**Background**
Small workshops, test labs and technical colleges want to move parts and instruments between stations on a bench without building their own machine. They buy from a catalogue, fit the machine themselves and have no robot specialist. They need a ready-made three-axis cartesian robot that carries their own tool. The drives and the controller stand in a separate cabinet that already exists.

**Goals**
- Usable travel of at least 600 mm lengthwise, 250 mm crosswise and 300 mm vertically.
- Payload 3 kg.
- Speed 1,000 mm/s lengthwise, 500 mm/s on the other two axes.
- Repeatability ±0.02 mm.
- 230 V drives, 900 W of motors in all.
- Guides and drives covered against dust and light chips, and greased with the covers on.
- The load must not drop when the supply fails.
- All cabinet cables unplug at the robot.

**Constraints**
- No post or frame on the far side of the work.
- Space at any position, without tool: 1,450 mm long, 750 mm across, 950 mm high.
- At most 40 kg, so that two people can lift it.
- It bolts to the user's flat plate, which can be drilled to suit, without removing a cover.
- Stops to EN 60204-1, category 1. An axis that passes its travel limit at full speed must stop before it hits anything hard.
- Indoors, 10 to 35 °C, up to eight hours a day.
- 200 sets a year.
- Making cost of at most 5,500 euros a set, without the cabinet.
- The maker has a general machine shop with welding, grinding, turning, milling and sheet work. It buys castings, mouldings, extrusions, printed parts, plating and standard motion parts from outside.

**Design reasoning**

## What the brief asks of the slides

Three cases size the robot.

- **Work:** 3 kg at full reach. With arm and payload, the vertical axis lifts about 85 N (estimate).
- **Stop:** from 1,000 mm/s within 18 mm of run-out, 1,000²/(2 × 18) = 27.8 m/s². About 22 kg rides on the base, so that is 610 N.
- **Stall:** the tool jams at full reach while the vertical drive pushes.

## Stacking the axes

**1. A column on a sliding base, with a cantilever arm.** A gantry would be stiffer, but it needs a second base slide and a post beyond the work, which the brief forbids.

**2. Order: lengthwise (X), vertical (Z), crosswise (Y).** With the vertical axis at the arm's end, its 6 kg module would hang there beside the payload: 9 kg × 9.81 × 0.25 m = 22 N m at the brief's reach. With the arm on the column, only payload and tool carriage travel outward, 7.4 N m for the payload.

**3. Aluminium bodies.** The three bodies weigh about 6.6 kg. The same sections in steel would add 13 kg and take a 29 kg robot past 40 kg. Milling the base body from 135 x 40 bar would turn 13 kg into 4 kg, so bodies, side covers and carriages are extruded.

## Thrust, speed and whirling screws

**4. Ball screws, not belts.** With a 13 mm root, the 16 mm base screw gives 206,000 × 133/811 = 34,000 N/mm over its longest loaded length, so 340 N stretches it 0.01 mm. A belt in the same room is far softer. Rolled C7 screws serve the cost aim; repeatability does not need a ground screw's lead accuracy.

**5. Leads and motors.** At 3,000 rpm a 20 mm lead gives 1,000 mm/s and a 10 mm lead 500 mm/s. Thrust is torque × 2π/lead × 0.85.

| Axis | Motor | Screw | Thrust, rated / peak | Needed |
|---|---|---|---|---|
| X | 400 W, 1.27 N m | 16 x 20 | 340 / 1,020 N | 610 N in a stop, plus the rotating parts |
| Z | 400 W, brake | 12 x 10 | 680 / 2,040 N | 85 N lifting, 153 N in a downward stop, plus the rotating parts |
| Y | 100 W, 0.32 N m | 12 x 10 | 170 / 510 N | under 50 N in a stop, plus the rotating parts |

A 16 mm nut's flange is 48 mm wide and 40 mm across its flats. Lying flat it meets the walls of the column's 42 mm channel, and on edge it meets the rail. Column and arm share screw size, nut, floating bearing and rail section, which also saves cost.

**6. The nut sits at the carriage's idle end.** The longest span to the floating bearing is then 713 mm. If the nut holds the screw's line, the critical speed is about 4,800 rpm, and 80% of that is 3,860. At the carriage's other end the span would be 828 mm and the allowed speed 2,860 rpm, too slow.

**7. One fixed end, one floating end.** A matched angular-contact pair at the motor end takes thrust both ways. A screw 20 K warmer than its body grows about 0.2 mm; the floating end has 1.8 mm.

## Guides for a stop and a stall

**8. Base: two size 15 rails, 64 mm apart, four blocks.** In the hard stop, 22 kg × 27.8 m/s² × 0.38 m is 232 N m. Over blocks 60 mm apart that is about 1,900 N each. A single rail would also have to take the arm's sideways tilt within its own width.

**9. Column: one wide 12 mm rail, two blocks 54 mm apart.** The tool reaches 181 mm from the column's centre. At peak thrust a stall would load each block with 2,040 × 181/54 = 6,800 N sideways, too much for this size. The drive is therefore limited to 0.85 N m, or 450 N, which gives 1,510 N. The tool also stands 128 mm in front of the screw, which adds 450 × 128/54 = 1,070 N in or out. The arm has one long block.

**10. A stiff column foot.** A 12 mm back plate and two 10 mm gussets tie the column to a shoe 102 mm wide. Four M5 screws hold the shoe to the foot plate, and dowels place it.

## Keeping chips out and grease going in

**11. A stainless band over each slot.** Bellows would add their folded length to every stroke. The 0.15 mm band lies on magnet strips, rises over an acetal guide on the carriage, and is pressed down by felt wipers in a cap. Seven nipples, reached through notches in the caps, feed all blocks and nuts.

## Stopping, holding and wiring

**12. Limits before buffers.** Each axis has three slot sensors. The limits trip 18 mm before the buffers on X, 16 and 13 mm on Z, and 13 mm on Y. Polyurethane buffers follow.

**13. A spring-applied brake on Z.** The load needs 85 × 0.01/2π = 0.14 N m. The brake is ordered for at least the motor's 1.27 N m.

**14. Two drag chains of 50 mm radius,** for cables up to 6 mm thick. Nine bulkhead connectors (power, encoder and sensors for each axis) sit on one plate with the earth stud. Earth wires bond the tray, foot plate, chain guide and arm.

## Making 200 sets

- **Extruded, then sawn and machined:** bodies and side covers in 6063, carriages in 6061. The two base covers share a section.
- **Milled 6061:** end plates, bearing blocks, coupling housings and joining plates. Bearing seats are bored. One dowel of a pair enters a round hole and the other a slot, so their spacing need not be exact; the column's body has two slots over the back plate's dowels, because the shoe sets its height.
- **Turned:** aluminium retainers, C45 spacers.
- **Laser-cut, bent where needed:** 5052 tray, chain guide, lid and sensor plates; steel brackets and connector plate; stainless flags and band clamps.
- **Caps:** printed in PA12. Three moulds would not pay at 200 of each a year.
- **Band guides:** milled acetal.
- **Bought:** motors, couplings, screws, guides, bearings, bands, chains, sensors, connectors, key-hole plugs.

## Assembly and service

1. Screw the rails to their shoulders; leave the base's second rail loose and set it from the carriage.
2. Fit carriage and nut, with the nut's screws loose.
3. Fit bearing block, bearing pair, retainer, spacer and lock nut, then the floating end.
4. Run the carriage to the motor end and tighten the nut, which has 0.5 mm of play in its bore to find the screw's line.
5. Fit housing and motor; clamp the coupling through the window or key hole, and close that with its lid or plug.
6. Fit covers, sensors, guide, band and cap; grease.
7. Bolt on foot plate, column and arm, then chains and cables.

In service, a motor comes off once one coupling screw is loosened (on the base under the housing's lid, on the column and the arm behind the key hole's plug) and its four flange screws are out. On the column the arm is propped first, because the brake leaves with the motor. A cap and its wipers come off only after the plate or tool bolted over them; on the base that means taking the column off.

## Check against the brief

- **Travel:** met lengthwise and vertically, missed crosswise for stations on the bench; 664 x 282 x 336 mm between limits. Only the last 122 mm crosswise lies beyond the base body's side; the rest passes over the base and its chain tray. The buyer is asked whether that will do; 250 mm clear of the base needs the arm 128 mm farther out, a reach of 309 mm, and the column guide's loads worked out anew.
- **Payload:** met on thrust. The guides are to be tested, above all the arm's single block with a tool whose weight hangs far from the face.
- **Speed:** met at 3,000 rpm on the column and the arm: with a 9 mm root and a nut that lets it tilt, the column's screw, the longer of the two, still whirls only at about 6,900 rpm over its 398 mm span; to be tested on the base. If the nut there lets the screw tilt, its critical speed falls to about 3,100 rpm. 80% of that is 2,480, too slow, and the base then needs a thicker screw.
- **Repeatability:** to be tested. A base screw 20 K warmer than its body shifts the far end by 811 × 20 × 0.0000115 = 0.19 mm, so a warm-up run or a correction in the controller must be laid down. The ball nuts' order sets no limit on axial play yet, and needs one.
- **Supply:** met, 230 V and 400 + 400 + 100 W.
- **Covers and greasing:** greasing met; sealing to be tested, and no ingress rating is claimed. Left open, the 8 mm key holes in the column's and the arm's coupling housings would let dust and chips in to the couplings, so a push-in rubber plug closes each.
- **Holding the load:** met on torque; the drop before the brake closes is to be tested.
- **Unplugging:** met for the nine power, encoder and sensor cables; the cabinet's earth lead is held by a nut, which misses the goal. A plug there could be pulled with the motors live, so the buyer is asked whether the nut may stay.
- **Far side free:** met.
- **Space:** met, about 1,290 x 642 x 861 mm. At the idle end the base chain's loop overhangs the base by about 160 mm.
- **Mass:** 29 kg estimated, nearer 33 kg when the pieces are added up. Both are under 40; to be weighed.
- **Mounting:** met, ten M8 from below into the hollow side walls.
- **Stop:** to be tested. Category 1 rests on the cabinet, which is not in the model: its drives brake, and its relay takes the torque away after 0.1 s. Each millisecond of reaction costs X 1 mm of its 18 mm, which the stopping sum must still include. If the supply fails at speed, X may reach its buffers with up to 11 J, besides what rotor and screw hold; how far the buffers give, and what the guides then bear, must be worked out before release.
- **Temperature and duty:** met for the room that the screws need to grow; life at eight hours a day is to be tested.
- **Cost:** not costed. Rolled screws, extrusions, shared column and arm parts, and printed caps serve it.

The column guide is the weakest link: it depends on the vertical drive's torque limit being set. That limit does not help if the tool jams along the base at full reach: the X drive's peak then twists the guide with 1,020 × 0.181 = 185 N m, more than two blocks of this size are usually rated for. The X drive is therefore held to its rated torque except in braking, 340 × 0.181 = 62 N m, at the cost of slower starts, and the controller checks both limits before it enables the drives. Whether the guide bears that, and a crash at full speed, is to be tested against its maker's rating.

Not yet in the model that follows, and holding up release: the buyer's answers on crosswise reach and the earth lead, the costing, the ball nuts' limit on axial play, the warm-up run or correction for the base screw, the sums for stopping and buffers, and the tests named above.

design.py (build123d, millimetres) builds the pieces and their assembly, and ends with product, the parts list, where each made piece names the folder of its shop programs. Part 1 of 3:

FILE: design.py
"""Three-axis cartesian robot in pole layout: a base module (X) carries a column (Z), which lifts a cantilever arm (Y)."""

import math
from collections import defaultdict, namedtuple
from types import SimpleNamespace as Sizes

from build123d import *


# ---------------------------------------------------------------- standard sizes
PITCH = {3: 0.5, 4: 0.7, 5: 0.8, 6: 1.0, 8: 1.25}
CLEARANCE = {3: 3.4, 4: 4.5, 5: 5.5, 6: 6.6, 8: 9}
COUNTERBORE = {3: 6, 4: 8, 5: 9.5, 6: 11}
CAP_HEAD = {3: 5.5, 4: 7, 5: 8.5, 6: 10}
HEX_KEY = {3: 2.5, 4: 3, 5: 4, 6: 5}
DRILL_POINT = 140
DOWEL, DOWEL_LENGTH, DOWEL_PILOT = 4, 10, 3.8
DOWEL_SLOT = 6  # length of the oblong hole that takes the second dowel of a pair
LEAD_IN = 0.5  # chamfer on seats and spigots
EDGE = 0.3  # break on the open edges of pieces that are too long to tumble
SLIP = 0.04  # comes off each spigot
DOWEL_TIGHT, JOURNAL_TIGHT = 0.01, 0.005  # m6 and k5; each dowel is also shut in between two blind holes, each ring held by a circlip
GLUE = 0.2
DIE_RADIUS = 0.5  # corners of the extrusions
COVER_PLAY = 0.5  # at each sawn end of a side cover
TAIL_ROOM = 1.8  # between a ball screw's floating end and the floor of its pocket
ABUTMENT = 1  # length of the step on a ball screw that bears on the floating bearing's inner ring only
SPIGOT = 2
RETAINER_FLANGE, RETAINER_NOSE, BEARING_SINK, SPACER_LENGTH = 4, 3.7, 3, 6  # the nose is longer than the narrowest pair lies deep
BAND_T, GUIDE_T, GUIDE_SINK = 0.15, 2.5, 0.4  # the guide's screw heads lie below the band's track
BEARING_RELIEF = 1  # the seat's floor touches the outer ring only
CLAMP_W, CLAMP_T = 9, 1.5
BAND_DIP = Sizes(depth=3.3, length=4)  # at the motor end the clamp lies sunk, so that the cap runs over it
WIPER = Sizes(width=5, t=3, inset=4, ceiling=3.1)
NUT_FLOAT, NUT_SEAL = 0.5, Sizes(cord=2, gap=1.6)  # play of a ball nut in its bore, and the O-ring at its tip
GREASE = Sizes(cross=2, riser=4, branch=2.5, port=3, thread=4.5, plug=3)
PAD_LENGTH, CAP_ROOF, CAP_WALL, CAP_PLAY, CAP_GAP, CAP_BLEND, NIPPLE_NOTCH = 18, 3, 2.7, 0.5, 0.9, 2, 4
KEY_HOLE, KEY_PLUG = 8, Sizes(head=11, t=1.5, length=6)  # the plug's shank ends inside the housing's wall
LID = Sizes(length=48, width=50, t=1.5, corner=6, play=1, window=(34, 32), screws=(19, 20))
FLAG = Sizes(length=25, screw_u=7, screw_w=5.3, top=8.7, drop=11)
SENSOR = Sizes(holes=19, tab=(26, 3, 6.4), body=(6.4, 13.4), top=16, bottom=5, slot=(5, 9), row=5)  # EE-SX672 pattern
SENSOR_PLUG = Sizes(grip=7, nose=(4, 11, 5), key=1)
SPLITTER = Sizes(length=24, t=11, high=12, end=12, side=10, screws=(-20, -3), leads=(-15.5, -7.5, -11.5), inboard=80)
SENSOR_PLATE = Sizes(length=70, below=9, above=10, t=3, pitch=27, slot_u=21, slot_w=-4, adjust=6)

# ---------------------------------------------------------------- bought units
MOTOR_400 = Sizes(side=60, flange=7, length=118, rear=90, pilot=50, circle=70, bolt=5, screw=16, shaft=14, shaft_length=30,
                  rotor=30, leads=(34, 84), plugs=(99, 93), boss=((66, 82), (28, 43), (-18, 18)))  # 60 mm servo flange
MOTOR_100 = Sizes(side=40, flange=5, length=108, rear=80, pilot=30, circle=46, bolt=4, screw=12, shaft=8, shaft_length=25,
                  rotor=18, leads=(33, 74), plugs=(72, 70), boss=((58, 78), (-12, 12), (18, 27)))  # 40 mm servo flange
PLUG = Sizes(sides=(12, 16), length=18, nose=10, grip=6, swivel=8)  # power, encoder
COUPLING_34 = Sizes(d=34, length=36, hub=12, screw_u=6, offset=11.5, seat=4.5, bolt=4, screw=12, torque=5)
COUPLING_25 = Sizes(d=25, length=30, hub=10, screw_u=4.5, offset=8, seat=3, bolt=3, screw=10, torque=2)
SCREW_16 = Sizes(d=16, lead=20, journal=12, end=10, tail=10, nut=28, nut_length=45, flange=48, flats=40, flange_t=10, circle=38,
                 angles=(0, 45, 135, 180, 225, 315), bolt=5, bolt_length=18, way=20, bearing=28, bearing_w=8, race=17,
                 shoulder=25, retainer=46, retainer_circle=36, spacer=16, lock=19, lock_t=8, idler="6000", idler_d=26, idler_w=8,
                 idler_race=15.1, idler_at=1, abutment=14, groove=7, clip=14, clip_t=0.9, pocket=13.5)  # DIN 69051 flange
SLIM_SCREW = dict(d=12, lead=10, tail=6, nut=22, nut_length=30, flange=36, flats=26, flange_t=6, circle=29, angles=(30, 150, 210, 330),
                  bolt=3, bolt_length=12, way=16, idler="696", idler_d=15, idler_w=5, idler_race=8.9, idler_at=3, abutment=8,
                  groove=4, clip=9, clip_t=0.7, pocket=12.5)
COLUMN_SCREW = Sizes(journal=10, end=8, bearing=26, bearing_w=8, race=15, shoulder=22, retainer=44, retainer_circle=34, spacer=14,
                     lock=16, lock_t=7, **SLIM_SCREW)  # shaft end of a size 10 support unit
ARM_SCREW = Sizes(journal=8, end=6, bearing=22, bearing_w=7, race=12.5, shoulder=19, retainer=38, retainer_circle=29, spacer=12,
                  lock=14, lock_t=6.5, **SLIM_SCREW)  # shaft end of a size 8 support unit
RAIL_15 = Sizes(w=15, h=12.5, pitch=60, sink=5.3, screw=14, block_w=34, block_h=24, under=4.5, across=26, bolt=4, thread=6)  # size 15 low guide
RAIL_W12 = Sizes(w=24, h=8.5, pitch=40, sink=4.5, screw=10, block_w=40, block_h=14, under=3.4, across=28, bolt=3, thread=3.6)  # size 12 wide guide
RING_BUFFER = Sizes(d=23, bore=16, seat=2.5)  # its bore passes over the floating bearing
POST_BUFFER = Sizes(d=18, floor=4, v=33.5, w=51)

# ---------------------------------------------------------------- the three modules
# A module's own axes: x (u) runs from the body's idle end toward the motor, y (v) across, z (w) up from its mounting face.
# cover, inside, slot, neck, table and channel are half widths; wall, top, axis, deck and pads are heights.
# stroke: the carriage's middle at each buffer; run_out: how far before each buffer its limit trips; port: a guide block's grease inlet.
X = Sizes(name="X", length=910, home=795, stroke=(115, 815), run_out=(18, 18), width=135, wall=40, inside=50.5, floor=9, seat=7.5, cover=52, cover_t=2,
          top=65, slot=40, band=88, magnet=3, axis=44, carriage=150, neck=39, table=57, channel=45, deck=73.5, pads=80,
          pad_pitch=60, pad_bolt=6, cap=212, ramp=12, end_plate=15, block=23, step=20, ring=0, housing=56, motor_plate=12, heel=0,
          square=64, bore=46, ties=(27, 14), tie_sink=7, tie_thread=11, end_bolt=5, end_v=59, end_w=(7, 32),
          end_screws=((20, 5.5), (25, 8.5)), dowel_v=45, clamp_v=36, clamp_u=8, cover_screws=(33, 89, 288, 487, 686, 885),
          cover_bolt=(4, 10), rails=(-32, 32), rail_length=900, blocks=(-30, 30), block_length=57, block_holes=26, port=(-5, 0),
          mounts=(55, 255, 455, 655, 855), mount_v=58.5, mount_dowels=(155, 755), side=1, leads=-1, flag=20, flag_t=1.5,
          screw=SCREW_16, rail=RAIL_15, motor=MOTOR_400, coupling=COUPLING_34)
SLIM = dict(wall=30, floor=9, seat=8, cover_t=1.5, top=55, magnet=2, axis=36, deck=60, pads=68, pad_bolt=5, ramp=10, end_plate=14,
            dowel_v=15, rails=(0,), mount_v=16, flag=10.5, flag_t=1, rail=RAIL_W12)
Z = Sizes(name="Z", length=532, home=449, stroke=(99, 464), run_out=(16, 13), width=65, inside=21, tongue=21, cover=28, slot=19, band=44,
          carriage=100, neck=18, table=32, channel=23, pad_pitch=38, cap=150, block=36, step=18, ring=12, housing=35,
          motor_plate=19, heel=10, square=64, bore=48, ties=(14, 27), tie_sink=5, tie_thread=11, end_bolt=4, end_v=26.5, end_w=(6, 24),
          end_screws=((16, 5), (35, 8)), clamp_v=15, clamp_u=5.5, port=(0, 11),
          cover_screws=(20, 122, 237, 352, 467), cover_bolt=(3, 6), rail_length=520,
          blocks=(-27, 27), block_length=46, block_holes=15, mounts=(45, 170, 300, 430), mount_dowels=(80, 400), side=1,
          leads=1, screw=COLUMN_SCREW, motor=MOTOR_400, coupling=COUPLING_34, **SLIM)
Y = Sizes(name="Y", length=430, home=357, stroke=(64, 372), run_out=(13, 13), width=54, inside=21, tongue=19, cover=24, slot=11.5, band=33,
          carriage=80, neck=10.5, table=26, channel=17.5, pad_pitch=29, cap=122, block=22, step=13.5, ring=0, housing=52,
          motor_plate=16, heel=10, square=52, bore=38, ties=(9, 21), tie_sink=4.5, tie_thread=7.6, end_bolt=3, end_v=23, end_w=(5, 26),
          end_screws=((16, 4), (25, 3.5)), clamp_v=11, clamp_u=7.5, port=(-20, -6),
          cover_screws=(65, 180, 295, 410), cover_bolt=(3, 5), rail_length=420,
          blocks=(0,), block_length=60, block_holes=28, mounts=(85, 165, 310, 400), mount_dowels=(125, 355), side=-1,
          leads=-1, screw=ARM_SCREW, motor=MOTOR_100, coupling=COUPLING_25, **SLIM)
TONGUE_TOP, TONGUE_SCREW, LIP_T, COVER_FOOT, COVER_SCREW_V = 39, 34.5, 3, 66, 59.5
SIDE_GROOVE = (11, 19, 1)  # from, to, deep
BASE_FLOOR, BASE_VOID = 4, (53, 64, 12, 26)
SADDLE = Sizes(half=18, top=47, head=44, screw=25)  # slim carriages
BASE_SADDLE = Sizes(belly=23.5, bottom=24, flange=48.5, flange_top=40.5, head=51.5, end=13, corner=4.5, free=1, root=1.5)
RAIL_PLAY = 0.5  # beside a rail, except at its datum shoulder
SHOULDER_HOLE = Sizes(d=3, depth=2)

# ---------------------------------------------------------------- how the modules are stacked
FOOT = Sizes(u=(-72, 78), v=(-58, 73), t=15, strip=18, play=0.5)  # play: between its raised strip and the column's shoe
SHOE = Sizes(half=51, back=90, screw_v=45, screw_w=(7, -77), dowel_w=(20, -50))  # a 24 mm driver passes down the column to its screws
BACK = Sizes(length=480, t=12, foot_v=10, guide_v=-23, guide_u=range(215, 466, 50), relief=(245, 430, 20, 8))
GUSSET = Sizes(high=150, deep=75, t=10, toe=18, tip=15, v=26, screw_u=(25, 110), screw_w=(28, 58))
LIFT = Sizes(length=110, v=(-36, 56), t=12, beam_u=20, beam_v=(-22, 42), dowel_v=(-8, 42), bracket_u=(-28, -7))
BEAM = Sizes(start=67, width=60, t=16, relief=(250, 330, 20, 6), earth=(303, 5))
RELIEF_CORNER = 7  # a relief is middle, length, width and depth of a pocket under a module
EARTH = Sizes(base=(-45, 20), tray=(890, 22), guide=(-38, 150), to_arm=(52, -38), to_guide=(70, -38))
LUG = Sizes(t=0.8, length=13, wire=2.4)
COLUMN_X, COLUMN_Y, ARM_TIP_Y = 795, 22, 267
COLUMN_Z = X.pads + FOOT.t + Z.end_plate
CARRIAGE_X = X.end_plate + X.home
ARM_X, ARM_Z = COLUMN_X - Z.pads - LIFT.t - BEAM.t, COLUMN_Z + Z.home
X.frame = Plane((X.end_plate, 0, 0), (1, 0, 0), (0, 0, 1))
Z.frame = Plane((COLUMN_X, COLUMN_Y, COLUMN_Z), (0, 0, 1), (-1, 0, 0))
Y.frame = Plane((ARM_X, ARM_TIP_Y, ARM_Z), (0, -1, 0), (-1, 0, 0))

# ---------------------------------------------------------------- drag chains and their sheet metal
LINK = Sizes(pitch=41.5, high=35, side=8, pin=10, bar=4, outer_bar=28, inner_bar=21, radius=50, swing=50)
END_LINK = Sizes(box=46, knee=60, length=85, hole=72, tab=14, tab_t=4, comb=(6, 3, 7))
TRAY = Sizes(length=915, outer=180, high=45, t=2, hook=53)
GUIDE = Sizes(top=630, bottom=115, skirt=72, notch=-62, flange_from=280, flange_y=7, back=836, front=786, outer=-92, t=2)
BRACKET_T, SHEET_CORNER, STUD_LENGTH = 2, 3, 15
LOCK_NUT = {4: (7, 3.2, 5)}  # ISO 10511: across flats, hexagon, height
# start: the fixed end's pin; run: the way the chain leaves it; rise: toward the moving run; end: the moving pin along run;
# closing: the pin at which the chain's loop of hinges is closed.
X_CHAIN = Sizes(name="X", inner=52, links=26, start=Vector(795, -114, TRAY.t + LINK.high / 2), run=Vector(-1, 0, 0),
                rise=Vector(0, 0, 1), end=167, sense=-1, closing=26)
Z_CHAIN = Sizes(name="Z", inner=38, links=16, start=Vector(GUIDE.back - GUIDE.t - LINK.high / 2, -52, 194), run=Vector(0, 0, 1),
                rise=Vector(-1, 0, 0), end=457, sense=1, closing=7)
X_BRACKET = Sizes(t=4, head=(-145, -79), edge=-152, lip=18, screws=((-42, -42), (15, -42)), earth=(-20, -42),
                  plan=((-79, -77), (-60, -58), (25, -58), (25, -30), (-69, -30), (-91, -52), (-115, -52), (-145, -78)))
Z_BRACKET = Sizes(z=(-36, 50), front=716, end=-80)
PANEL = Sizes(t=2.5, y=(35, 95), z=(8, 76), length=93, columns={"Z": 22, "Y": 50, "X": 78}, screw_y=45, screw_z=(40, 56), earth_z=26,
              stud=(36, 66))
# Round bulkhead connectors with fine threads, one of each size for every axis; z: the height of its row.
POWER = Sizes(name="Power", d=17, flats=20, z=22)  # M17 servo power
ENCODER = Sizes(name="Encoder", d=12, flats=15, z=47)  # IEC 61076-2-101 M12
SIGNAL = Sizes(name="Sensor", d=8, flats=11, z=66)  # IEC 61076-2-104 M8
BULKHEAD = Sizes(nose=14, collar=3, boot=22, mouth=9, nut=3, play=0.3, flat=0.7)

UP, DOWN, FORE, AFT, LEFT, RIGHT = (0, 0, 1), (0, 0, -1), (1, 0, 0), (-1, 0, 0), (0, 1, 0), (0, -1, 0)
BELOW, ABOVE = (Align.CENTER, Align.CENTER, Align.MAX), (Align.CENTER, Align.CENTER, Align.MIN)


# ================================================================ features
# kind: tap, clear, sunk (countersunk), dowel or plain; way: out of the face; sink: how deep the head lies; spare: drilled past the reamer;
# slots: oblong holes, each as its middle and a point in line with it; edge: the break at a counterbore's mouth.
Holes = namedtuple("Holes", "kind size points way depth through sink spare slots edge", defaults=(False, 0, 0, (), 0))


def tapped(size, points, way, depth, through=False):
    return Holes("tap", size, points, way, depth, through)


def cleared(size, points, way, depth, sink=0, edge=0):
    return Holes("clear", size, points, way, depth, True, sink, edge=edge)


def dowelled(points, way, depth=DOWEL_LENGTH / 2 + 1, through=False, spare=1):
    return Holes("dowel", DOWEL, points, way, depth, through, spare=spare)


def located(points, way):
    """What goes over a pair of dowels: a round hole places the piece, and a slot clocks it whatever the dowels' distance."""
    hole, slot = points
    return dowelled([hole], way)._replace(slots=[(slot, hole)])


def aligned(points, way):
    """Two slots over a pair of dowels: they set the piece's line, and a face that it stands on places it along that line."""
    return dowelled([], way)._replace(slots=[points, points[::-1]])


def pilot(holes):
    """The drill that goes first, and how deep its full diameter reaches."""
    if holes.kind == "tap":
        return holes.size - PITCH[holes.size], holes.depth + 3 * PITCH[holes.size]
    if holes.kind == "dowel":
        return DOWEL_PILOT, holes.depth + holes.spare
    return (holes.size if holes.kind == "plain" else CLEARANCE[holes.size]), holes.depth


def drill(patterns):
    """Cuts hole patterns into the part that is being built."""
    for holes in patterns:
        for middle, toward in holes.slots:
            with BuildSketch(Plane(middle, Vector(toward) - Vector(middle), holes.way)) as oblong:
                SlotOverall(DOWEL_SLOT, holes.size)
            extrude(oblong.sketch, -holes.depth, mode=Mode.SUBTRACT)
        if not holes.points:
            continue
        core, reach = pilot(holes)
        with Locations(*[Plane(point, z_dir=holes.way) for point in holes.points]):
            Cylinder(max(core, holes.size) / 2, holes.depth, align=BELOW, mode=Mode.SUBTRACT)
            if holes.kind == "sunk":
                Cone(holes.size / 2, 1.12 * holes.size + holes.sink, 0.62 * holes.size + holes.sink, align=BELOW, mode=Mode.SUBTRACT)
            elif holes.sink:
                mouth = COUNTERBORE[holes.size] / 2
                Cylinder(mouth, holes.sink, align=BELOW, mode=Mode.SUBTRACT)
                if holes.edge:
                    Cone(mouth, mouth + holes.edge, holes.edge, align=BELOW, mode=Mode.SUBTRACT)
            if not holes.through:
                Cylinder(core / 2, reach, align=BELOW, mode=Mode.SUBTRACT)
                with Locations((0, 0, -reach)):
                    Cone(0, core / 2, core / 2 / math.tan(math.radians(DRILL_POINT / 2)), align=BELOW, mode=Mode.SUBTRACT)


def slab(xs, ys, zs, mode=Mode.ADD):
    """A box between two limits on each axis."""
    with Locations((sum(xs) / 2, sum(ys) / 2, sum(zs) / 2)):
        Box(abs(xs[1] - xs[0]), abs(ys[1] - ys[0]), abs(zs[1] - zs[0]), mode=mode)


def barrel(d, start, end, v=0, w=0, mode=Mode.ADD):
    """A cylinder along x."""
    with Locations(((start + end) / 2, v, w)):
        Cylinder(d / 2, abs(end - start), rotation=(0, 90, 0), mode=mode)


def seat(d, depth, at, way):
    """A bore with a lead-in at its mouth."""
    with Locations(Plane(at, z_dir=way)):
        Cylinder(d / 2, depth, align=BELOW, mode=Mode.SUBTRACT)
        Cone(d / 2, d / 2 + LEAD_IN, LEAD_IN, align=BELOW, mode=Mode.SUBTRACT)


def spigot(bore, at, way):
    """A pilot with a lead-in, a slip fit in its bore."""
    radius = (bore - SLIP) / 2
    with Locations(Plane(at, z_dir=way)):
        Cylinder(radius, SPIGOT - LEAD_IN, align=ABOVE)
        with Locations((0, 0, SPIGOT - LEAD_IN)):
            Cone(radius, radius - LEAD_IN, LEAD_IN, align=ABOVE)


def outline(points, radius=0):
    """A closed outline with rounded corners."""
    with BuildSketch() as sketch:
        with BuildLine():
            Polyline(*points, close=True)
        make_face()
        if radius:
            fillet(sketch.vertices(), radius)
    return sketch.sketch


def mirrored(half):
    return [*half, *[(-v, w) for v, w in reversed(half)]]


def folded(middle, t):
    """The section of a bent sheet about its middle line; the inside radius is one thickness."""
    with BuildSketch() as sketch:
        with BuildLine():
            FilletPolyline(*middle, radius=1.5 * t)
        trace(line_width=t)
    return sketch.sketch


def round_ends(part, line, plane, ends):
    """Rounds the free corners of a bent sheet: those of its section's first and last point, at both ends."""
    round_corners(part, [plane.from_local_coords((*point, end)) for point in (line[0], line[-1]) for end in ends])


def round_corners(part, spots):
    fillet([min(part.edges(), key=lambda edge: (edge.center() - Vector(spot)).length) for spot in spots], SHEET_CORNER)


def break_edges(part):
    """Breaks a sheet's cut edges on both its faces."""
    normals = defaultdict(list)
    for face in part.faces():
        for edge in face.edges():
            normals[edge].append(face.normal_at(edge @ 0.5))
    chamfer([edge for edge in part.edges() if Vector.get_angle(*normals[edge]) > 45 and not edge.is_interior], EDGE)


def relief(middle, length, width, depth):
    with BuildPart(mode=Mode.PRIVATE) as pocket:
        with BuildSketch(), Locations((middle, 0)):
            RectangleRounded(length, width, RELIEF_CORNER)
        extrude(amount=-depth)
    add(pocket.part, mode=Mode.SUBTRACT)


def listed(vector):
    return [round(c, 4) + 0 for c in Vector(vector)]


def corners(a, b):
    return [(a, b), (-a, b), (-a, -b), (a, -b)]


def circle_of(d, angles=(45, 135, 225, 315)):
    return [(d / 2 * math.cos(math.radians(a)), d / 2 * math.sin(math.radians(a))) for a in angles]


def across(u, pairs, w0=0):
    return [(u, v, w0 + w) for v, w in pairs]


# ================================================================ module: body and covers
def rail_screws(m):
    count = math.ceil(m.rail_length / m.rail.pitch)
    return [(k - (count - 1) / 2) * m.rail.pitch for k in range(count)]


def end_screws(m):
    return [(s * m.end_v, w) for s in (1, -1) for w in m.end_w]


def end_dowels(m):
    return [(s * m.dowel_v, m.floor / 2) for s in (1, -1)]


def limit_sensors(m):
    """Each lies where the flag's leading edge is when the carriage has its run-out left."""
    return [end - s * (run - FLAG.length / 2) for end, run, s in zip(m.stroke, m.run_out, (-1, 1))]


def sensor_plates(m):
    """The middles of the plates at the idle end and at the motor end."""
    return [u - SENSOR_PLATE.pitch / 2 for u in limit_sensors(m)]


def splitter_u(m):
    return sensor_plates(m)[1] - SPLITTER.inboard


def rail_seats(m):
    """Only the first rail has a datum shoulder. The second is set parallel to it from the carriage before its screws are drawn tight."""
    return [(v - m.rail.w / 2 - RAIL_PLAY * k, v + m.rail.w / 2 + RAIL_PLAY) for k, v in enumerate(m.rails)]


def body_section(m, stock=0):
    """stock lies on the underside."""
    half, (low, high, deep) = m.width / 2, SIDE_GROOVE
    side = [(half, -stock), (half, low), (half - deep, low + deep), (half - deep, high - deep), (half, high), (half, m.wall)]
    if m is X:
        trough = m.rails[1] - m.rail.w / 2 - 2
        side += [(m.inside, m.wall), (m.inside, m.floor), (trough, m.floor), (trough, BASE_FLOOR)]
    else:
        lap = m.cover - m.cover_t
        side += [(lap, m.wall), (lap, TONGUE_TOP), (m.tongue, TONGUE_TOP)]
        if m.tongue < m.inside:
            side += [(m.tongue, m.seat + m.rail.block_h + 2), (m.inside, m.seat + m.rail.block_h)]
        side += [(m.inside, m.floor)]
    profile = outline(mirrored(side), DIE_RADIUS)
    with BuildSketch() as sketch:
        add(profile)
        if m is X:
            v0, v1, w0, w1 = BASE_VOID
            with Locations(*[(s * (v0 + v1) / 2, (w0 + w1) / 2) for s in (1, -1)]):
                RectangleRounded(v1 - v0, w1 - w0, 2, mode=Mode.SUBTRACT)
    return sketch.sketch


def body_holes(m):
    table = {"rail": tapped(4, [(m.length / 2 + u, v, m.seat) for v in m.rails for u in rail_screws(m)], UP, m.seat, True)}
    mounts = lambda w: [(u, s * m.mount_v, w) for s in (1, -1) for u in m.mounts]
    dowels = [(u, m.mount_v, 0) for u in m.mount_dowels]
    if m is X:  # bolted from below into its hollow walls, outside the sealed room
        table["mount"] = tapped(8, mounts(0), DOWN, BASE_VOID[2] + DIE_RADIUS, True)
        table["mount dowel"] = dowelled(dowels, DOWN, spare=0)
    else:
        table["mount"] = tapped(5, mounts(m.floor), UP, m.floor, True)
        table["mount dowel"] = aligned(dowels, DOWN) if m is Z else located(dowels, DOWN)  # the back plate stands on the shoe
    for end, u, way in (("idle", 0, AFT), ("drive", m.length, FORE)):
        table[end] = tapped(m.end_bolt, across(u, end_screws(m)), way, 2 * m.end_bolt + 2)
        table[end + " dowel"] = dowelled(across(u, end_dowels(m)), way, spare=0)
    for s in (1, -1):
        us = [u if s > 0 or m is X else m.length - u for u in m.cover_screws]  # a slim cover is turned round for the other side
        if m is X:
            table[f"cover {s}"] = tapped(4, [(u, s * COVER_SCREW_V, m.wall) for u in us], UP, 9.5)
        else:
            lap = m.cover - m.cover_t
            table[f"cover {s}"] = tapped(3, [(u, s * lap, TONGUE_SCREW) for u in us], (0, s, 0), lap - m.tongue, True)
    us = [u + s * SENSOR_PLATE.slot_u for u in sensor_plates(m) for s in (-1, 1)] + [splitter_u(m) + u for u in SPLITTER.screws]
    spots = [(u, m.side * m.width / 2, m.wall + SENSOR_PLATE.slot_w) for u in us]
    table["sensor"] = tapped(3, spots, (0, m.side, 0), *((m.width / 2 - m.tongue, True) if m is Y else (6,)))
    return table


def body(m):
    section = body_section(m)
    with BuildPart() as part:
        extrude(Plane.YZ * section, m.length, dir=FORE)
        for sides in rail_seats(m):
            slab((0, m.length), sides, (m.seat, m.floor), Mode.SUBTRACT)
        drill(body_holes(m).values())
    return part.part


def magnet_groove(m):
    """The groove under the band's edge, across the module."""
    outer = max(m.band / 2 - 1, m.slot + 1 + m.magnet)
    return outer - m.magnet, outer


def side_cover_section(m):
    inner, (g0, g1), lip = m.cover - m.cover_t, magnet_groove(m), m.top - LIP_T
    if m is X:
        foot = [(inner, m.wall), (COVER_FOOT, m.wall), (COVER_FOOT, m.wall + m.cover_t), (m.cover, m.wall + m.cover_t)]
    else:
        foot = [(inner, m.wall + DIE_RADIUS), (m.cover, m.wall + DIE_RADIUS)]
    bead = [(m.cover, lip - 3.5), (m.cover - 1, lip - 3), (m.cover - 1, lip - 1), (m.cover, lip - 0.5)]
    roof = [(m.cover, m.top - 1.5), (m.cover - 1.5, m.top), (m.slot, m.top), (m.slot, lip), (inner - 1, lip), (inner - 1, lip - 4), (inner, lip - 5)]
    profile = outline(foot + bead + roof, DIE_RADIUS)
    with BuildSketch() as sketch:
        add(profile)
        with Locations(((g0 + g1) / 2 + GLUE, m.top)):
            Rectangle(m.magnet + 2 * GLUE, 2, mode=Mode.SUBTRACT)
    return sketch.sketch


def cover_ends(m):
    return COVER_PLAY, m.length - COVER_PLAY


def side_cover_holes(m, turned=False):
    if m is X:
        us = [m.length - u if turned else u for u in m.cover_screws]
        return {"screw": cleared(4, [(u, COVER_SCREW_V, m.wall + m.cover_t) for u in us], UP, m.cover_t)}
    return {"screw": cleared(3, [(u, m.cover, TONGUE_SCREW) for u in m.cover_screws], LEFT, m.cover_t)}


def side_cover(m, turned=False):
    section, (start, end) = side_cover_section(m), cover_ends(m)
    with BuildPart() as part:
        extrude(Plane.YZ.offset(start) * section, end - start, dir=FORE)
        drill(side_cover_holes(m, turned).values())
    return part.part


def band_clamps(m):
    """The middle of each clamp, and the height of the face under it."""
    return (-m.clamp_u, m.top), (m.length + BAND_DIP.length + CLAMP_W / 2, m.top - BAND_DIP.depth)


def band_clamp_holes(m):
    return {"screw": cleared(3, [(0, s * m.clamp_v, CLAMP_T) for s in (1, -1)], UP, CLAMP_T)}


def band_clamp(m):
    with BuildPart() as part:
        with BuildSketch():
            RectangleRounded(CLAMP_W, m.band, 1)
        extrude(amount=CLAMP_T)
        drill(band_clamp_holes(m).values())
    return part.part


# ================================================================ module: carriage, cap and band
def cap_seat(m):
    return m.pads - 1 - CAP_ROOF


def pad_v(m):
    return (m.table + m.channel) / 2


def pad_gaps(m):
    """The lengths of ridge that are milled down, leaving three pads on each side."""
    edges = [-m.carriage / 2, *[k * m.pad_pitch + s * PAD_LENGTH / 2 for k in (-1, 0, 1) for s in (-1, 1)], m.carriage / 2]
    return list(zip(edges[::2], edges[1::2]))


def carriage_section(m, stock=0):
    """Saddle inside the covers, neck through their slot, table with a channel for the band. stock lies on the milled faces."""
    under, b = m.seat + m.rail.block_h, BASE_SADDLE
    if m is X:
        saddle = [(b.belly, b.bottom), (b.belly, under - stock), (b.flange, under - stock), (b.flange, b.flange_top), (m.neck, b.flange_top)]
    else:
        saddle = [(SADDLE.half, under - stock)] + ([(SADDLE.half, SADDLE.top), (m.neck, SADDLE.top)] if m.neck < SADDLE.half else [])
    table = [(m.neck, m.top + 1), (m.table, m.top + 1), (m.table, m.pads + stock), (m.channel, m.pads + stock), (m.channel, m.deck)]
    profile = outline(mirrored(saddle + table))
    at_root = lambda v: any(math.dist((abs(v.X), v.Y), root) < 0.01 for root in (table[0], table[-1]))
    with BuildSketch() as sketch:
        add(profile)
        fillet([v for v in sketch.vertices() if under + 1 < v.Y < m.pads - 1 and not at_root(v)], DIE_RADIUS)
        fillet([v for v in sketch.vertices() if at_root(v)], b.root if m is X else DIE_RADIUS)
    return sketch.sketch


def block_screws(m):
    """Rows of screws into the guide blocks: places, height of the heads' seat, length."""
    us = [u + s * m.block_holes / 2 for u in m.blocks for s in (-1, 1)]
    row = lambda v: [(u, s * v) for s in (1, -1) for u in us]
    if m is X:
        return [(row(m.rails[1] - m.rail.across / 2), BASE_SADDLE.head, 25), (row(m.rails[1] + m.rail.across / 2), BASE_SADDLE.flange_top, 14)]
    return [(row(m.rail.across / 2), SADDLE.head, SADDLE.screw)]


def block_places(m, v):
    """The blocks of one rail. On the base the second is turned round, so that both grease inlets lie outward."""
    return [Pos(u, v, m.seat) * Rot(0, 0, 180 * (m is X and u > 0)) for u in m.blocks]


def block_rooms():
    """Middle and width of the cuts in the base carriage's belly: it bears on the first rail's blocks and stands clear of the second's."""
    return [(v, X.rail.block_w + 2 * BASE_SADDLE.free * k) for k, v in enumerate(X.rails)]


def grease_holes(m):
    # From each nipple in the table's side a cross hole and a riser lead to one guide block. One riser also opens into the sealed
    # gap round the ball nut, on the base through a plugged branch
    under, w = m.seat + m.rail.block_h, (m.top + 1 + m.deck) / 2 + 0.2
    ports = [listed((place * Pos(*m.port)).position)[:2] for v in m.rails for place in block_places(m, v)]
    table = {"riser": Holes("plain", GREASE.riser, [(u, v, under) for u, v in ports], DOWN, w - under)}
    for s in (1, -1):
        mouths = [(u, s * m.table, w) for u, v in ports if s * v > 0]
        if mouths:
            table[f"nipple {s}"] = tapped(3, mouths, (0, s, 0), GREASE.thread)
            table[f"cross {s}"] = Holes("plain", GREASE.cross, mouths, (0, s, 0), m.table - abs(ports[0][1]))
    if m is X:
        mouth = [(ports[0][0], m.neck, m.axis)]
        table["plug"] = tapped(3, mouth, LEFT, GREASE.plug + 1)
        table["cross nut"] = Holes("plain", GREASE.branch, mouth, LEFT, m.neck - m.screw.nut / 2, True)
    return table


def nut_seat(s):
    return s.nut + NUT_FLOAT, s.nut_length + NUT_SEAL.gap


def carriage_holes(m):
    s, wing, ledge = m.screw, m.top + 1, cap_seat(m)
    table = {
        "pad": tapped(m.pad_bolt, [(u, v, m.pads) for u, v in corners(m.pad_pitch, pad_v(m))], UP, m.pads - wing, True),
        "pad dowel": dowelled([(0, k * pad_v(m), m.pads) for k in (1, -1)], UP),
        "cap": tapped(3, [(u, v, ledge) for u, v in corners(m.pad_pitch / 2, pad_v(m))], UP, ledge - wing, True),
        "guide": tapped(3, [(k * m.carriage / 4, 0, m.deck) for k in (1, -1)], UP, 7),
        "nut": tapped(s.bolt, across(-m.carriage / 2, circle_of(s.circle, s.angles), m.axis), AFT, s.bolt_length - s.flange_t + 1.5),
        "flag": tapped(3, [(k * FLAG.screw_u, m.side * m.table, m.top + FLAG.screw_w) for k in (1, -1)], (0, m.side, 0), 5),
        **grease_holes(m),
    }
    for k, (spots, head, _) in enumerate(block_screws(m)):
        mouth = ledge if k else m.deck
        table[f"block {k}"] = cleared(m.rail.bolt, [(u, v, mouth) for u, v in spots], UP, mouth - m.seat - m.rail.block_h, mouth - head)
    return table


def carriage(m):
    s, half = m.screw, m.carriage / 2
    section = carriage_section(m)
    with BuildPart() as part:
        extrude(Plane.YZ * section, half, both=True)
        for gap in pad_gaps(m):
            slab(gap, (-m.table, m.table), (cap_seat(m), m.pads), Mode.SUBTRACT)
        if m is X:  # the belly is narrowed between the guide blocks
            with BuildSketch():
                for v, width in block_rooms():
                    with Locations((BASE_SADDLE.end, v)):
                        RectangleRounded(m.carriage, width, BASE_SADDLE.corner)
            extrude(amount=m.seat + m.rail.block_h, mode=Mode.SUBTRACT)
        barrel(s.d + 2, -half, half, w=m.axis, mode=Mode.SUBTRACT)
        seat(*nut_seat(s), (-half, 0, m.axis), AFT)  # at the idle end, which keeps the screw's span to the floating bearing short
        drill(carriage_holes(m).values())
    return part.part


def band_line(m, lift=0):
    """The band's underside from the carriage's middle down to the covers: a straight and two arcs."""
    crest, low = m.deck + GUIDE_T + lift, m.top + lift
    start, end = m.carriage / 2 - m.ramp, m.cap / 2
    middle = ((start + end) / 2, (crest + low) / 2)
    Line((0, crest), (start, crest))
    TangentArc((start, crest), middle, tangent=(1, 0))
    TangentArc((end, low), middle, tangent=(-1, 0))


def under_band(m, lift=0):
    """All that lies under the band's hump, down to just below the covers' top."""
    with BuildSketch() as sketch:
        with BuildLine():
            band_line(m, lift)
            Polyline((m.cap / 2, m.top + lift), (m.cap / 2, m.top - 1), (0, m.top - 1), (0, m.deck + GUIDE_T + lift))
        make_face()
        mirror(about=Plane.YZ)
    return sketch.sketch


def band_guide_holes(m):
    return {"screw": Holes("sunk", 3, [(u, v, w + GUIDE_T) for u, v, w in carriage_holes(m)["guide"].points], UP, GUIDE_T, True, GUIDE_SINK)}


def band_guide_limits(m):
    return (-m.carriage / 2, m.carriage / 2), (1 - m.band / 2, m.band / 2 - 1), (m.deck, m.deck + GUIDE_T)


def band_guide(m):
    section = under_band(m)
    with BuildPart() as part:
        extrude(Plane.XZ * section, m.band / 2, both=True)
        slab(*band_guide_limits(m), Mode.INTERSECT)
        drill(band_guide_holes(m).values())
    return part.part


def cap_holes(m):
    return {"screw": Holes("sunk", 3, [(u, v, w + CAP_ROOF) for u, v, w in carriage_holes(m)["cap"].points], UP, CAP_ROOF, True)}


def nipples(m):
    return [(point, holes.way) for name, holes in grease_holes(m).items() if name.startswith("nipple") for point in holes.points]


def wiper_seats(m):
    return [(s * (m.cap / 2 - WIPER.inset), 0, m.top + WIPER.ceiling) for s in (1, -1)]


def cap(m):
    half, wide, low, high, flat = m.cap / 2, m.table + CAP_WALL, m.top + CAP_GAP, m.pads - 1, m.carriage / 2 + 4
    section, tunnel = outline(mirrored([(half, low), (half, m.top + 5), (flat, high)])), under_band(m, CAP_GAP + BAND_T)
    with BuildPart() as part:
        extrude(Plane.XZ * section, wide, both=True)
        fillet(part.edges().filter_by(Axis.Y).group_by(Axis.Z)[-1], 12)
        fillet(part.edges().filter_by(Axis.Z), 5)
        crown = [edge for edge in part.edges() if edge.bounding_box().min.Z > low + 1]
        fillet([edge for edge in crown if abs(edge.center().Y) > 1 or abs(edge.center().X) > half - 1], CAP_BLEND)
        room_u, room_v = m.carriage / 2 + CAP_PLAY, m.table + CAP_PLAY
        slab((-room_u, room_u), (-room_v, room_v), (m.top, cap_seat(m)), Mode.SUBTRACT)
        extrude(Plane.XZ * tunnel, m.band / 2 + 0.5, both=True, mode=Mode.SUBTRACT)
        slab((-FLAG.length / 2 - 0.5, FLAG.length / 2 + 0.5), (-wide, wide), (m.top, m.top + FLAG.top + CAP_PLAY), Mode.SUBTRACT)
        with Locations((0, 0, high)), GridLocations(m.pad_pitch, 2 * pad_v(m), 3, 2):
            Box(PAD_LENGTH + 2 * CAP_PLAY, m.table - m.channel + 2 * CAP_PLAY, 2 * CAP_ROOF, mode=Mode.SUBTRACT)
        with Locations(*wiper_seats(m)):
            Box(WIPER.width + CAP_PLAY, m.band + 1, WIPER.ceiling, align=BELOW, mode=Mode.SUBTRACT)
        for (u, v, w), _ in nipples(m):
            slab((u - NIPPLE_NOTCH, u + NIPPLE_NOTCH), (v, 2 * v), (m.top, w + NIPPLE_NOTCH), Mode.SUBTRACT)
        drill(cap_holes(m).values())
    return part.part


def flag_line(m):
    return [(m.flag_t / 2, FLAG.top), (m.flag_t / 2, -m.flag_t / 2), (m.flag, -m.flag_t / 2), (m.flag, -FLAG.drop)]


def flag_holes(m):
    return {"screw": cleared(3, [(s * FLAG.screw_u, m.flag_t, FLAG.screw_w) for s in (1, -1)], LEFT, m.flag_t)}


def flag(m):
    section = folded(flag_line(m), m.flag_t)
    with BuildPart() as part:
        extrude(Plane.YZ * section, FLAG.length / 2, both=True)
        round_ends(part, flag_line(m), Plane.YZ, (-FLAG.length / 2, FLAG.length / 2))
        drill(flag_holes(m).values())
    return part.part


def sensor_plate_holes():
    p = SENSOR_PLATE
    return {"sensor": tapped(3, [(a * p.pitch / 2 + b * SENSOR.holes / 2, SENSOR.row, p.t) for a in (-1, 1) for b in (-1, 1)], UP, p.t, True)}


def make_sensor_plate():
    p = SENSOR_PLATE
    with BuildPart() as part:
        with BuildSketch():
            with Locations((0, (p.above - p.below) / 2)):
                RectangleRounded(p.length, p.above + p.below, 2)
            with Locations((p.slot_u, p.slot_w), (-p.slot_u, p.slot_w)):
                SlotCenterToCenter(p.adjust, CLEARANCE[3], mode=Mode.SUBTRACT)
        extrude(amount=p.t)
        drill(sensor_plate_holes().values())
    return part.part


# ================================================================ module: ends and drive
def buffer_posts(u, way):
    return tapped(4, [(u, s * POST_BUFFER.v, POST_BUFFER.w) for s in (1, -1)], way, 9.5)


def end_plate_limits(m):
    """The column's end plate is also its shoe, and reaches back under the gussets."""
    half, low = (SHOE.half, -SHOE.back) if m is Z else (m.width / 2, 0)
    return (-m.end_plate, 0), (-half, half), (low, m.top)


def shoulder(m):
    return m.wall + (1 if m is X else 0)


def end_plate_holes(m):
    t = m.end_plate
    table = {"body": cleared(m.end_bolt, across(-t, end_screws(m)), AFT, t, m.end_screws[0][1]),
             "dowel": located(across(0, end_dowels(m)), FORE),
             "clamp": tapped(3, [(-m.clamp_u, s * m.clamp_v, m.top) for s in (1, -1)], UP, 5.5)}
    if m is X:
        table["shoulder"] = Holes("plain", SHOULDER_HOLE.d, [(-t / 2, s * COVER_SCREW_V, shoulder(m)) for s in (1, -1)], UP, SHOULDER_HOLE.depth)
        table["buffer"] = buffer_posts(0, FORE)
    if m is Z:
        bracket = [(s * BACK.foot_v, -BACK.t / 2) for s in (1, -1)] + [(s * GUSSET.v, -BACK.t - w) for s in (1, -1) for w in GUSSET.screw_w]
        table["bracket"] = cleared(5, across(-t, bracket), AFT, t, 6)
        table["foot"] = cleared(5, across(0, [(s * SHOE.screw_v, w) for s in (1, -1) for w in SHOE.screw_w]), FORE, t)
        table["foot dowel"] = located(across(-t, [(0, w) for w in SHOE.dowel_w]), AFT)
    return table


def end_plate(m):
    us, vs, ws = end_plate_limits(m)
    with BuildPart() as part:
        slab(us, vs, ws)
        if m is not Z:
            for s in (1, -1):
                slab(us, (s * m.cover, s * m.width), (shoulder(m), m.top), Mode.SUBTRACT)
            chamfer(part.edges().filter_by(Axis.Y).group_by(Axis.Z)[-1].sort_by(Axis.X)[0], 2)
        mouth = 0 if m is X else RING_BUFFER.seat
        if mouth:
            seat(RING_BUFFER.d, mouth, (0, 0, m.axis), FORE)
        seat(m.screw.idler_d, m.screw.pocket - mouth, (-mouth, 0, m.axis), FORE)
        drill(end_plate_holes(m).values())
    return part.part


def bearing_block_limits(m):
    return (0, m.block), (-m.width / 2, m.width / 2), (0, m.axis + m.square / 2)


def bearing_depth(m):
    return 2 * m.screw.bearing_w + BEARING_SINK


def bearing_block_holes(m):
    clamp_u, ledge = band_clamps(m)[1]
    table = {"body": cleared(m.end_bolt, across(m.block, end_screws(m)), FORE, m.block, m.end_screws[1][1]),
             "dowel": located(across(0, end_dowels(m)), AFT),
             "retainer": tapped(3, across(m.block, circle_of(m.screw.retainer_circle), m.axis), FORE, 7),
             "tie": tapped(4, across(m.block, corners(*m.ties), m.axis), FORE, m.tie_thread),
             "clamp": tapped(3, [(clamp_u - m.length, s * m.clamp_v, ledge) for s in (1, -1)], UP, 5.5)}
    if m is X:
        table["buffer"] = buffer_posts(0, AFT)
        table["earth"] = tapped(4, [(m.block, *EARTH.base)], FORE, 9.5)
        table["panel"] = tapped(4, [(m.block, PANEL.screw_y, z) for z in (*PANEL.screw_z, PANEL.earth_z)], FORE, 9.5)
    return table


def bearing_block(m):
    us, vs, ws = bearing_block_limits(m)
    with BuildPart() as part:
        slab(us, vs, ws)
        slab((0, m.step), vs, (m.top - BAND_DIP.depth, ws[1]), Mode.SUBTRACT)
        if m is X:
            for s in (1, -1):
                slab(us, (s * m.square / 2, s * m.width), (m.top, ws[1]), Mode.SUBTRACT)
                slab(us, (s * m.cover, s * m.width), (shoulder(m), m.top), Mode.SUBTRACT)
        else:
            seat(RING_BUFFER.d, RING_BUFFER.seat, (0, 0, m.axis), AFT)
        barrel(m.screw.way, *us, w=m.axis, mode=Mode.SUBTRACT)
        barrel(m.screw.shoulder, m.block - bearing_depth(m) - BEARING_RELIEF, m.block, w=m.axis, mode=Mode.SUBTRACT)
        seat(m.screw.bearing, bearing_depth(m), (m.block, 0, m.axis), FORE)
        drill(bearing_block_holes(m).values())
    return part.part


def retainer_holes(s):
    return {"screw": Holes("sunk", 3, [(x, y, RETAINER_FLANGE) for x, y in circle_of(s.retainer_circle)], UP, RETAINER_FLANGE, True)}


def retainer(s):
    """Its nose clamps the outer rings, and its rim centres the coupling housing, or on the column the ring plate.
    The flange stands clear of the block; its screws are drawn crosswise to 0.6 N m."""
    with BuildPart() as part:
        Cylinder((s.retainer - SLIP) / 2, RETAINER_FLANGE, align=ABOVE)
        chamfer(part.edges().sort_by(Axis.Z)[-1], LEAD_IN)
        Cylinder((s.bearing - SLIP) / 2, RETAINER_NOSE, align=BELOW)
        chamfer(part.edges().sort_by(Axis.Z)[0], 0.3)
        Hole(s.shoulder / 2)
        drill(retainer_holes(s).values())
    return part.part


def spacer(s):
    with BuildPart() as part:
        Cylinder(s.spacer / 2, SPACER_LENGTH, align=ABOVE)
        chamfer(part.edges().filter_by(GeomType.CIRCLE), 0.3)
        Hole(s.journal / 2)
    return part.part


def motor_face(m):
    return m.length + m.block + m.ring + m.housing + m.motor_plate


def coupling_start(m):
    return motor_face(m) - m.motor.shaft_length + m.coupling.hub - m.coupling.length


def square_limits(m, length, heel=0):
    return (0, length), (-m.square / 2, m.square / 2), (-m.square / 2 - heel, m.square / 2)


def housing_holes(m):
    table = {"tie": cleared(4, across(m.housing, corners(*m.ties)), FORE, m.housing)}
    if m is X:
        table["lid"] = tapped(3, [(m.housing / 2 + u, v, m.square / 2 - LID.t) for u, v in corners(*LID.screws)], UP, 7.5)
    else:
        u = coupling_start(m) + m.coupling.screw_u - m.length - m.block - m.ring
        table["key"] = Holes("plain", KEY_HOLE, [(u, m.square / 2, -m.coupling.offset)], LEFT, m.square / 2 - 10, True)
    return table


def housing(m):
    with BuildPart() as part:
        slab(*square_limits(m, m.housing))
        chamfer(part.edges().filter_by(Axis.X), 2)
        seat(m.bore, m.housing, (m.housing, 0, 0), FORE)
        seat(m.bore, LEAD_IN, (0, 0, 0), AFT)
        if m is X:
            top = Plane((m.housing / 2, 0, m.square / 2))
            with BuildSketch(top):
                RectangleRounded(LID.length + LID.play, LID.width + LID.play, LID.corner)
            extrude(amount=-LID.t, mode=Mode.SUBTRACT)
            with BuildSketch(top):
                RectangleRounded(*LID.window, LID.corner)
            extrude(amount=-m.square / 2, mode=Mode.SUBTRACT)
        drill(housing_holes(m).values())
    return part.part


def lid_holes():
    return {"screw": cleared(3, [(u, v, LID.t) for u, v in corners(*LID.screws)], UP, LID.t)}


def make_housing_lid():
    with BuildPart() as part:
        with BuildSketch():
            RectangleRounded(LID.length, LID.width, LID.corner)
        extrude(amount=LID.t)
        drill(lid_holes().values())
    return part.part


def ring_plate_holes():
    return {"tie": cleared(4, across(Z.ring, corners(*Z.ties)), FORE, Z.ring)}


def make_z_ring_plate():
    with BuildPart() as part:
        slab(*square_limits(Z, Z.ring))
        chamfer(part.edges().filter_by(Axis.X), 2)
        spigot(Z.bore, (Z.ring, 0, 0), FORE)
        seat(Z.screw.retainer, Z.ring + SPIGOT, (0, 0, 0), AFT)
        drill(ring_plate_holes().values())
    return part.part


def motor_plate_holes(m):
    t, motor = m.motor_plate, m.motor
    thread = motor.screw - motor.flange + 2
    return {"tie": cleared(4, across(t, corners(*m.ties)), FORE, t, m.tie_sink),
            "motor": tapped(motor.bolt, across(t, circle_of(motor.circle)), FORE, *((t, True) if t < thread + 4 else (thread,)))}


def motor_plate_bores(m):
    """Diameter and depth from the motor's side: the pilot, and the way for the coupling."""
    through = m.motor_plate + SPIGOT
    return [(m.motor.pilot, 4), (m.coupling.d + 4, through)] if m.motor.pilot > m.bore else [(m.motor.pilot, through)]


def motor_plate(m):
    first, *others = motor_plate_bores(m)
    with BuildPart() as part:
        slab(*square_limits(m, m.motor_plate, m.heel))
        chamfer(part.edges().filter_by(Axis.X), 2)
        spigot(m.bore, (0, 0, 0), AFT)
        seat(*first, (m.motor_plate, 0, 0), FORE)
        for d, depth in others:
            barrel(d, m.motor_plate - depth, m.motor_plate, mode=Mode.SUBTRACT)
        drill(motor_plate_holes(m).values())
    return part.part


# ================================================================ plates between the modules
def foot_plate_holes():
    on_shoe = lambda v, w: (COLUMN_X - w - CARRIAGE_X, COLUMN_Y + v, FOOT.t)
    pads = lambda s, top: [(k * X.pad_pitch, s * pad_v(X), top) for k in (1, -1)]
    return {"pad low": cleared(6, pads(1, FOOT.t), UP, FOOT.t, FOOT.t - 8),
            "pad high": cleared(6, pads(-1, FOOT.strip), UP, FOOT.strip, FOOT.strip - 8),
            "pad dowel": located([(0, s * pad_v(X), 0) for s in (1, -1)], DOWN),
            "shoe": tapped(5, [on_shoe(s * SHOE.screw_v, w) for s in (1, -1) for w in SHOE.screw_w], UP, FOOT.t, True),
            "shoe dowel": dowelled([on_shoe(0, w) for w in SHOE.dowel_w], UP),
            "bracket": tapped(4, [(u, v, FOOT.strip) for u, v in (*X_BRACKET.screws, X_BRACKET.earth)], UP, 9.5),
            "to arm": tapped(4, [(*EARTH.to_arm, FOOT.strip)], UP, 9.5),
            "to guide": tapped(4, [(*EARTH.to_guide, FOOT.strip)], UP, 9.5)}


def column_seat():
    return FOOT.u, (COLUMN_Y - SHOE.half - FOOT.play, FOOT.v[1]), (FOOT.t, FOOT.strip)


def make_foot_plate():
    """Lies on the base carriage. Two dowels place the column on it, and its raised strip carries the chain bracket."""
    with BuildPart() as part:
        slab(FOOT.u, FOOT.v, (0, FOOT.strip))
        chamfer(part.edges().filter_by(Axis.Z), 2)
        slab(*column_seat(), Mode.SUBTRACT)
        drill(foot_plate_holes().values())
    return part.part


def mount_holes(m, t, sink, edge=0):
    """What a plate under a slim module needs: screws from behind, and dowels."""
    return {"body": cleared(5, [(u, s * m.mount_v, -t) for s in (1, -1) for u in m.mounts], DOWN, t, sink, edge),
            "body dowel": dowelled([(u, m.mount_v, 0) for u in m.mount_dowels], UP)}


def back_plate_holes():
    return {**mount_holes(Z, BACK.t, 6),
            "gusset": cleared(5, [(u, s * GUSSET.v, 0) for s in (1, -1) for u in GUSSET.screw_u], UP, BACK.t, 6),
            "guide": tapped(4, [(u, BACK.guide_v, -BACK.t) for u in BACK.guide_u], DOWN, BACK.t, True),
            "shoe": tapped(5, [(0, s * BACK.foot_v, -BACK.t / 2) for s in (1, -1)], AFT, 10)}


def make_back_plate():
    with BuildPart() as part:
        slab((0, BACK.length), (-Z.width / 2, Z.width / 2), (-BACK.t, 0))
        relief(*BACK.relief)
        drill(back_plate_holes().values())
    return part.part


def gusset_outline():
    g = GUSSET
    return [(0, 0), (g.high, 0), (g.high, g.tip), (g.toe, g.deep), (0, g.deep)]


def gusset_holes():
    return {"back": tapped(5, [(u, 0, 0) for u in GUSSET.screw_u], RIGHT, 10), "shoe": tapped(5, [(0, w, 0) for w in GUSSET.screw_w], AFT, 10)}


def make_gusset():
    section = outline(gusset_outline())
    with BuildPart() as part:
        extrude(section, GUSSET.t / 2, both=True)
        drill(gusset_holes().values())
    return part.part


def lift_plate_holes():
    return {"pad": cleared(5, [(u, v, LIFT.t) for u, v in corners(Z.pad_pitch, pad_v(Z))], UP, LIFT.t, 5.5),
            "pad dowel": located([(0, s * pad_v(Z), 0) for s in (-1, 1)], DOWN),
            "beam": cleared(5, [(s * LIFT.beam_u, v, 0) for s in (1, -1) for v in LIFT.beam_v], DOWN, LIFT.t, 5.5),
            "beam dowel": located([(0, v, LIFT.t) for v in LIFT.dowel_v], UP),
            "bracket": tapped(4, [(u, LIFT.v[0], LIFT.t / 2) for u in LIFT.bracket_u], RIGHT, 7.5)}


def make_lift_plate():
    with BuildPart() as part:
        slab((-LIFT.length / 2, LIFT.length / 2), LIFT.v, (0, LIFT.t))
        chamfer(part.edges().filter_by(Axis.Z), 2)
        drill(lift_plate_holes().values())
    return part.part


def arm_beam_holes():
    column = ARM_TIP_Y - COLUMN_Y
    return {**mount_holes(Y, BEAM.t, 8, EDGE),
            "earth": tapped(4, [(*BEAM.earth, -BEAM.t)], DOWN, BEAM.t - BEAM.relief[3], True),
            "lift": tapped(5, [(column - v, s * LIFT.beam_u, -BEAM.t) for s in (1, -1) for v in LIFT.beam_v], DOWN, 11),
            "lift dowel": dowelled([(column - v, 0, -BEAM.t) for v in LIFT.dowel_v], DOWN)}

def make_arm_beam():
    with BuildPart() as part:
        slab((BEAM.start, Y.length), (-BEAM.width / 2, BEAM.width / 2), (-BEAM.t, 0))
        chamfer(part.edges(), EDGE)
        relief(*BEAM.relief)
        drill(arm_beam_holes().values())
    return part.part


# ================================================================ sheet metal for the chains
def stud_spots(chain, moving):
    """Where an end link's two studs leave the sheet that it lies on."""
    if moving:
        middle = chain.start + chain.run * (chain.end - END_LINK.hole) + chain.rise * (2 * LINK.radius - LINK.high / 2)
    else:
        middle = chain.start - chain.run * END_LINK.hole - chain.rise * (LINK.high / 2)
    return [middle + Vector(0, s * (chain.inner - END_LINK.tab) / 2, 0) for s in (1, -1)]


def stud_holes(chain, moving, origin, t):
    return Holes("plain", 4, [tuple(p - origin) for p in stud_spots(chain, moving)], tuple(chain.rise), t, True)


def studs(table):
    return [holes for name, holes in table.items() if name.startswith("stud")]


TRAY_AT = Vector(X.end_plate, 0, 0)
GUIDE_AT = Vector(GUIDE.back, 0, 0)
X_BRACKET_AT = Vector(CARRIAGE_X, 0, X.pads + FOOT.strip)
Z_BRACKET_AT = Vector(Z_BRACKET.front, 0, ARM_Z)
PANEL_AT = Vector(X.end_plate + X.length + X.block, 0, 0)


def tray_line():
    h, wall, hook = TRAY.t / 2, -X.width / 2 - TRAY.t / 2, X.wall + X.cover_t + TRAY.t / 2
    return [(h - TRAY.outer, TRAY.high), (h - TRAY.outer, h), (wall, h), (wall, hook), (-TRAY.hook, hook)]


def tray_holes():
    return {"screw": cleared(4, [(u, -COVER_SCREW_V, X.wall + X.cover_t + TRAY.t) for u in X.cover_screws], UP, TRAY.t),
            "stud": stud_holes(X_CHAIN, False, TRAY_AT, TRAY.t),
            "stud earth": Holes("plain", 4, [(EARTH.tray[0], -X.width / 2 - TRAY.t, EARTH.tray[1])], RIGHT, TRAY.t, True)}


def make_chain_tray():
    """Hooks over the base's shoulder, under the side cover's screws."""
    section = folded(tray_line(), TRAY.t)
    with BuildPart() as part:
        extrude(Plane.YZ * section, TRAY.length, dir=FORE)
        round_ends(part, tray_line(), Plane.YZ, (0, TRAY.length))
        break_edges(part)
        drill(tray_holes().values())
    return part.part


def guide_line():
    h = GUIDE.t / 2
    flange, wall, outer = COLUMN_X + BACK.t + h - GUIDE.back, COLUMN_Y - Z.width / 2 - h, GUIDE.outer + h
    return [(flange, GUIDE.flange_y), (flange, wall), (-h, wall), (-h, outer), (GUIDE.front - GUIDE.back, outer)]


def guide_holes():
    face = COLUMN_X + BACK.t + GUIDE.t - GUIDE.back
    return {"screw": cleared(4, [(face, COLUMN_Y + BACK.guide_v, COLUMN_Z + u) for u in BACK.guide_u], FORE, GUIDE.t),
            "stud": stud_holes(Z_CHAIN, False, GUIDE_AT, GUIDE.t),
            "stud earth": Holes("plain", 4, [(0, *EARTH.guide)], FORE, GUIDE.t, True)}


def guide_relief():
    """Beside the gussets the flange is cut away, to just past its bend."""
    return guide_line()[0][0] + 2.5 * GUIDE.t


def guide_outline():
    """The sheet's corners, and whether each is rounded."""
    line, g = guide_line(), GUIDE
    flange, cut, notch, outer = line[0], (guide_relief(), line[1][1]), (line[2][0], g.notch), line[-1]
    return [(*flange, g.top, True), (*flange, g.flange_from, True), (*cut, g.flange_from, False), (*cut, g.bottom, True),
            (*notch, g.bottom, False), (*notch, g.skirt, True), (*outer, g.skirt, True), (*outer, g.top, True)]


def make_chain_guide():
    section = folded(guide_line(), GUIDE.t)
    with BuildPart() as part:
        extrude(Plane.XY.offset(GUIDE.skirt) * section, GUIDE.top - GUIDE.skirt, dir=UP)
        front = GUIDE.front - GUIDE.back
        slab((front, 0), (GUIDE.notch, GUIDE.flange_y), (GUIDE.skirt, GUIDE.bottom), Mode.SUBTRACT)
        slab((front, guide_relief()), (GUIDE.notch, GUIDE.flange_y), (GUIDE.skirt, GUIDE.flange_from), Mode.SUBTRACT)
        round_corners(part, [spot for *spot, rounded in guide_outline() if rounded])
        break_edges(part)
        drill(guide_holes().values())
    return part.part


def x_bracket_line():
    h = X_BRACKET.t / 2
    return [(X_BRACKET.edge + h, X_BRACKET.t - X_BRACKET.lip), (X_BRACKET.edge + h, h), (X_CHAIN.start.Y, h)]


def x_bracket_holes():
    t = X_BRACKET.t
    return {"screw": cleared(4, [(u, v, t) for u, v in X_BRACKET.screws], UP, t),
            "earth": cleared(4, [(*X_BRACKET.earth, t)], UP, t),
            "stud": stud_holes(X_CHAIN, True, X_BRACKET_AT, t)}


def x_bracket_outline():
    """The square corners of lip and tail are rounded."""
    tail = max(X_BRACKET.plan)[0]
    return [(x, *x_bracket_line()[0], True) for x in X_BRACKET.head] + [(x, y, X_BRACKET.t / 2, x == tail) for x, y in X_BRACKET.plan]


def make_x_chain_bracket():
    (front, rear), middle = X_BRACKET.head, X_CHAIN.start.Y
    section, plan = folded(x_bracket_line(), X_BRACKET.t), outline([(front, middle), (rear, middle), *X_BRACKET.plan])
    with BuildPart() as part:
        extrude(Plane.YZ.offset(front) * section, rear - front, dir=FORE)
        extrude(plan, X_BRACKET.t, dir=UP)
        round_corners(part, [spot for *spot, rounded in x_bracket_outline() if rounded])
        drill(x_bracket_holes().values())
    return part.part


def z_bracket_line():
    side, back = COLUMN_Y + LIFT.v[0] - BRACKET_T / 2, stud_spots(Z_CHAIN, True)[0].X + BRACKET_T / 2 - Z_BRACKET.front
    return [(0, side), (back, side), (back, Z_BRACKET.end)]


def z_bracket_holes():
    x, y = COLUMN_X - Z.pads - LIFT.t / 2 - Z_BRACKET.front, COLUMN_Y + LIFT.v[0] - BRACKET_T
    return {"screw": cleared(4, [(x, y, u) for u in LIFT.bracket_u], RIGHT, BRACKET_T), "stud": stud_holes(Z_CHAIN, True, Z_BRACKET_AT, BRACKET_T)}


def make_z_chain_bracket():
    section, (low, high) = folded(z_bracket_line(), BRACKET_T), Z_BRACKET.z
    with BuildPart() as part:
        extrude(Plane.XY.offset(low) * section, high - low, dir=UP)
        round_ends(part, z_bracket_line(), Plane.XY, Z_BRACKET.z)
        drill(z_bracket_holes().values())
    return part.part


def panel_line():
    h, (near, far) = PANEL.t / 2, PANEL.y
    return [(h, near), (h, far - h), (PANEL.length, far - h)]


def panel_holes():
    t, (stud_x, stud_z) = PANEL.t, PANEL.stud
    return {"screw": cleared(4, [(t, PANEL.screw_y, z) for z in PANEL.screw_z], FORE, t),
            "earth": cleared(4, [(t, PANEL.screw_y, PANEL.earth_z)], FORE, t),
            "stud earth": Holes("plain", 4, [(stud_x, PANEL.y[1], stud_z)], LEFT, t, True)}


def panel_windows(kind):
    return [(x, PANEL.y[1] - PANEL.t, kind.z) for x in PANEL.columns.values()]


def keyed_round(d):
    """A circle with a flat toward +x, against turning."""
    with BuildSketch() as sketch:
        Circle(d / 2)
        with Locations((d / 2, 0)):
            Rectangle(2 * BULKHEAD.flat, d, mode=Mode.SUBTRACT)
    return sketch.sketch


def make_connector_plate():
    """Stands on the base's bearing block, behind the column and clear of the tray."""
    section = folded(panel_line(), PANEL.t)
    windows = [Plane(at, FORE, LEFT) * keyed_round(kind.d + BULKHEAD.play) for kind in (POWER, ENCODER, SIGNAL) for at in panel_windows(kind)]
    with BuildPart() as part:
        extrude(Plane.XY.offset(PANEL.z[0]) * section, PANEL.z[1] - PANEL.z[0], dir=UP)
        round_ends(part, panel_line(), Plane.XY, PANEL.z)
        for window in windows:
            extrude(window, PANEL.t, dir=LEFT, mode=Mode.SUBTRACT)
        drill(panel_holes().values())
    return part.part
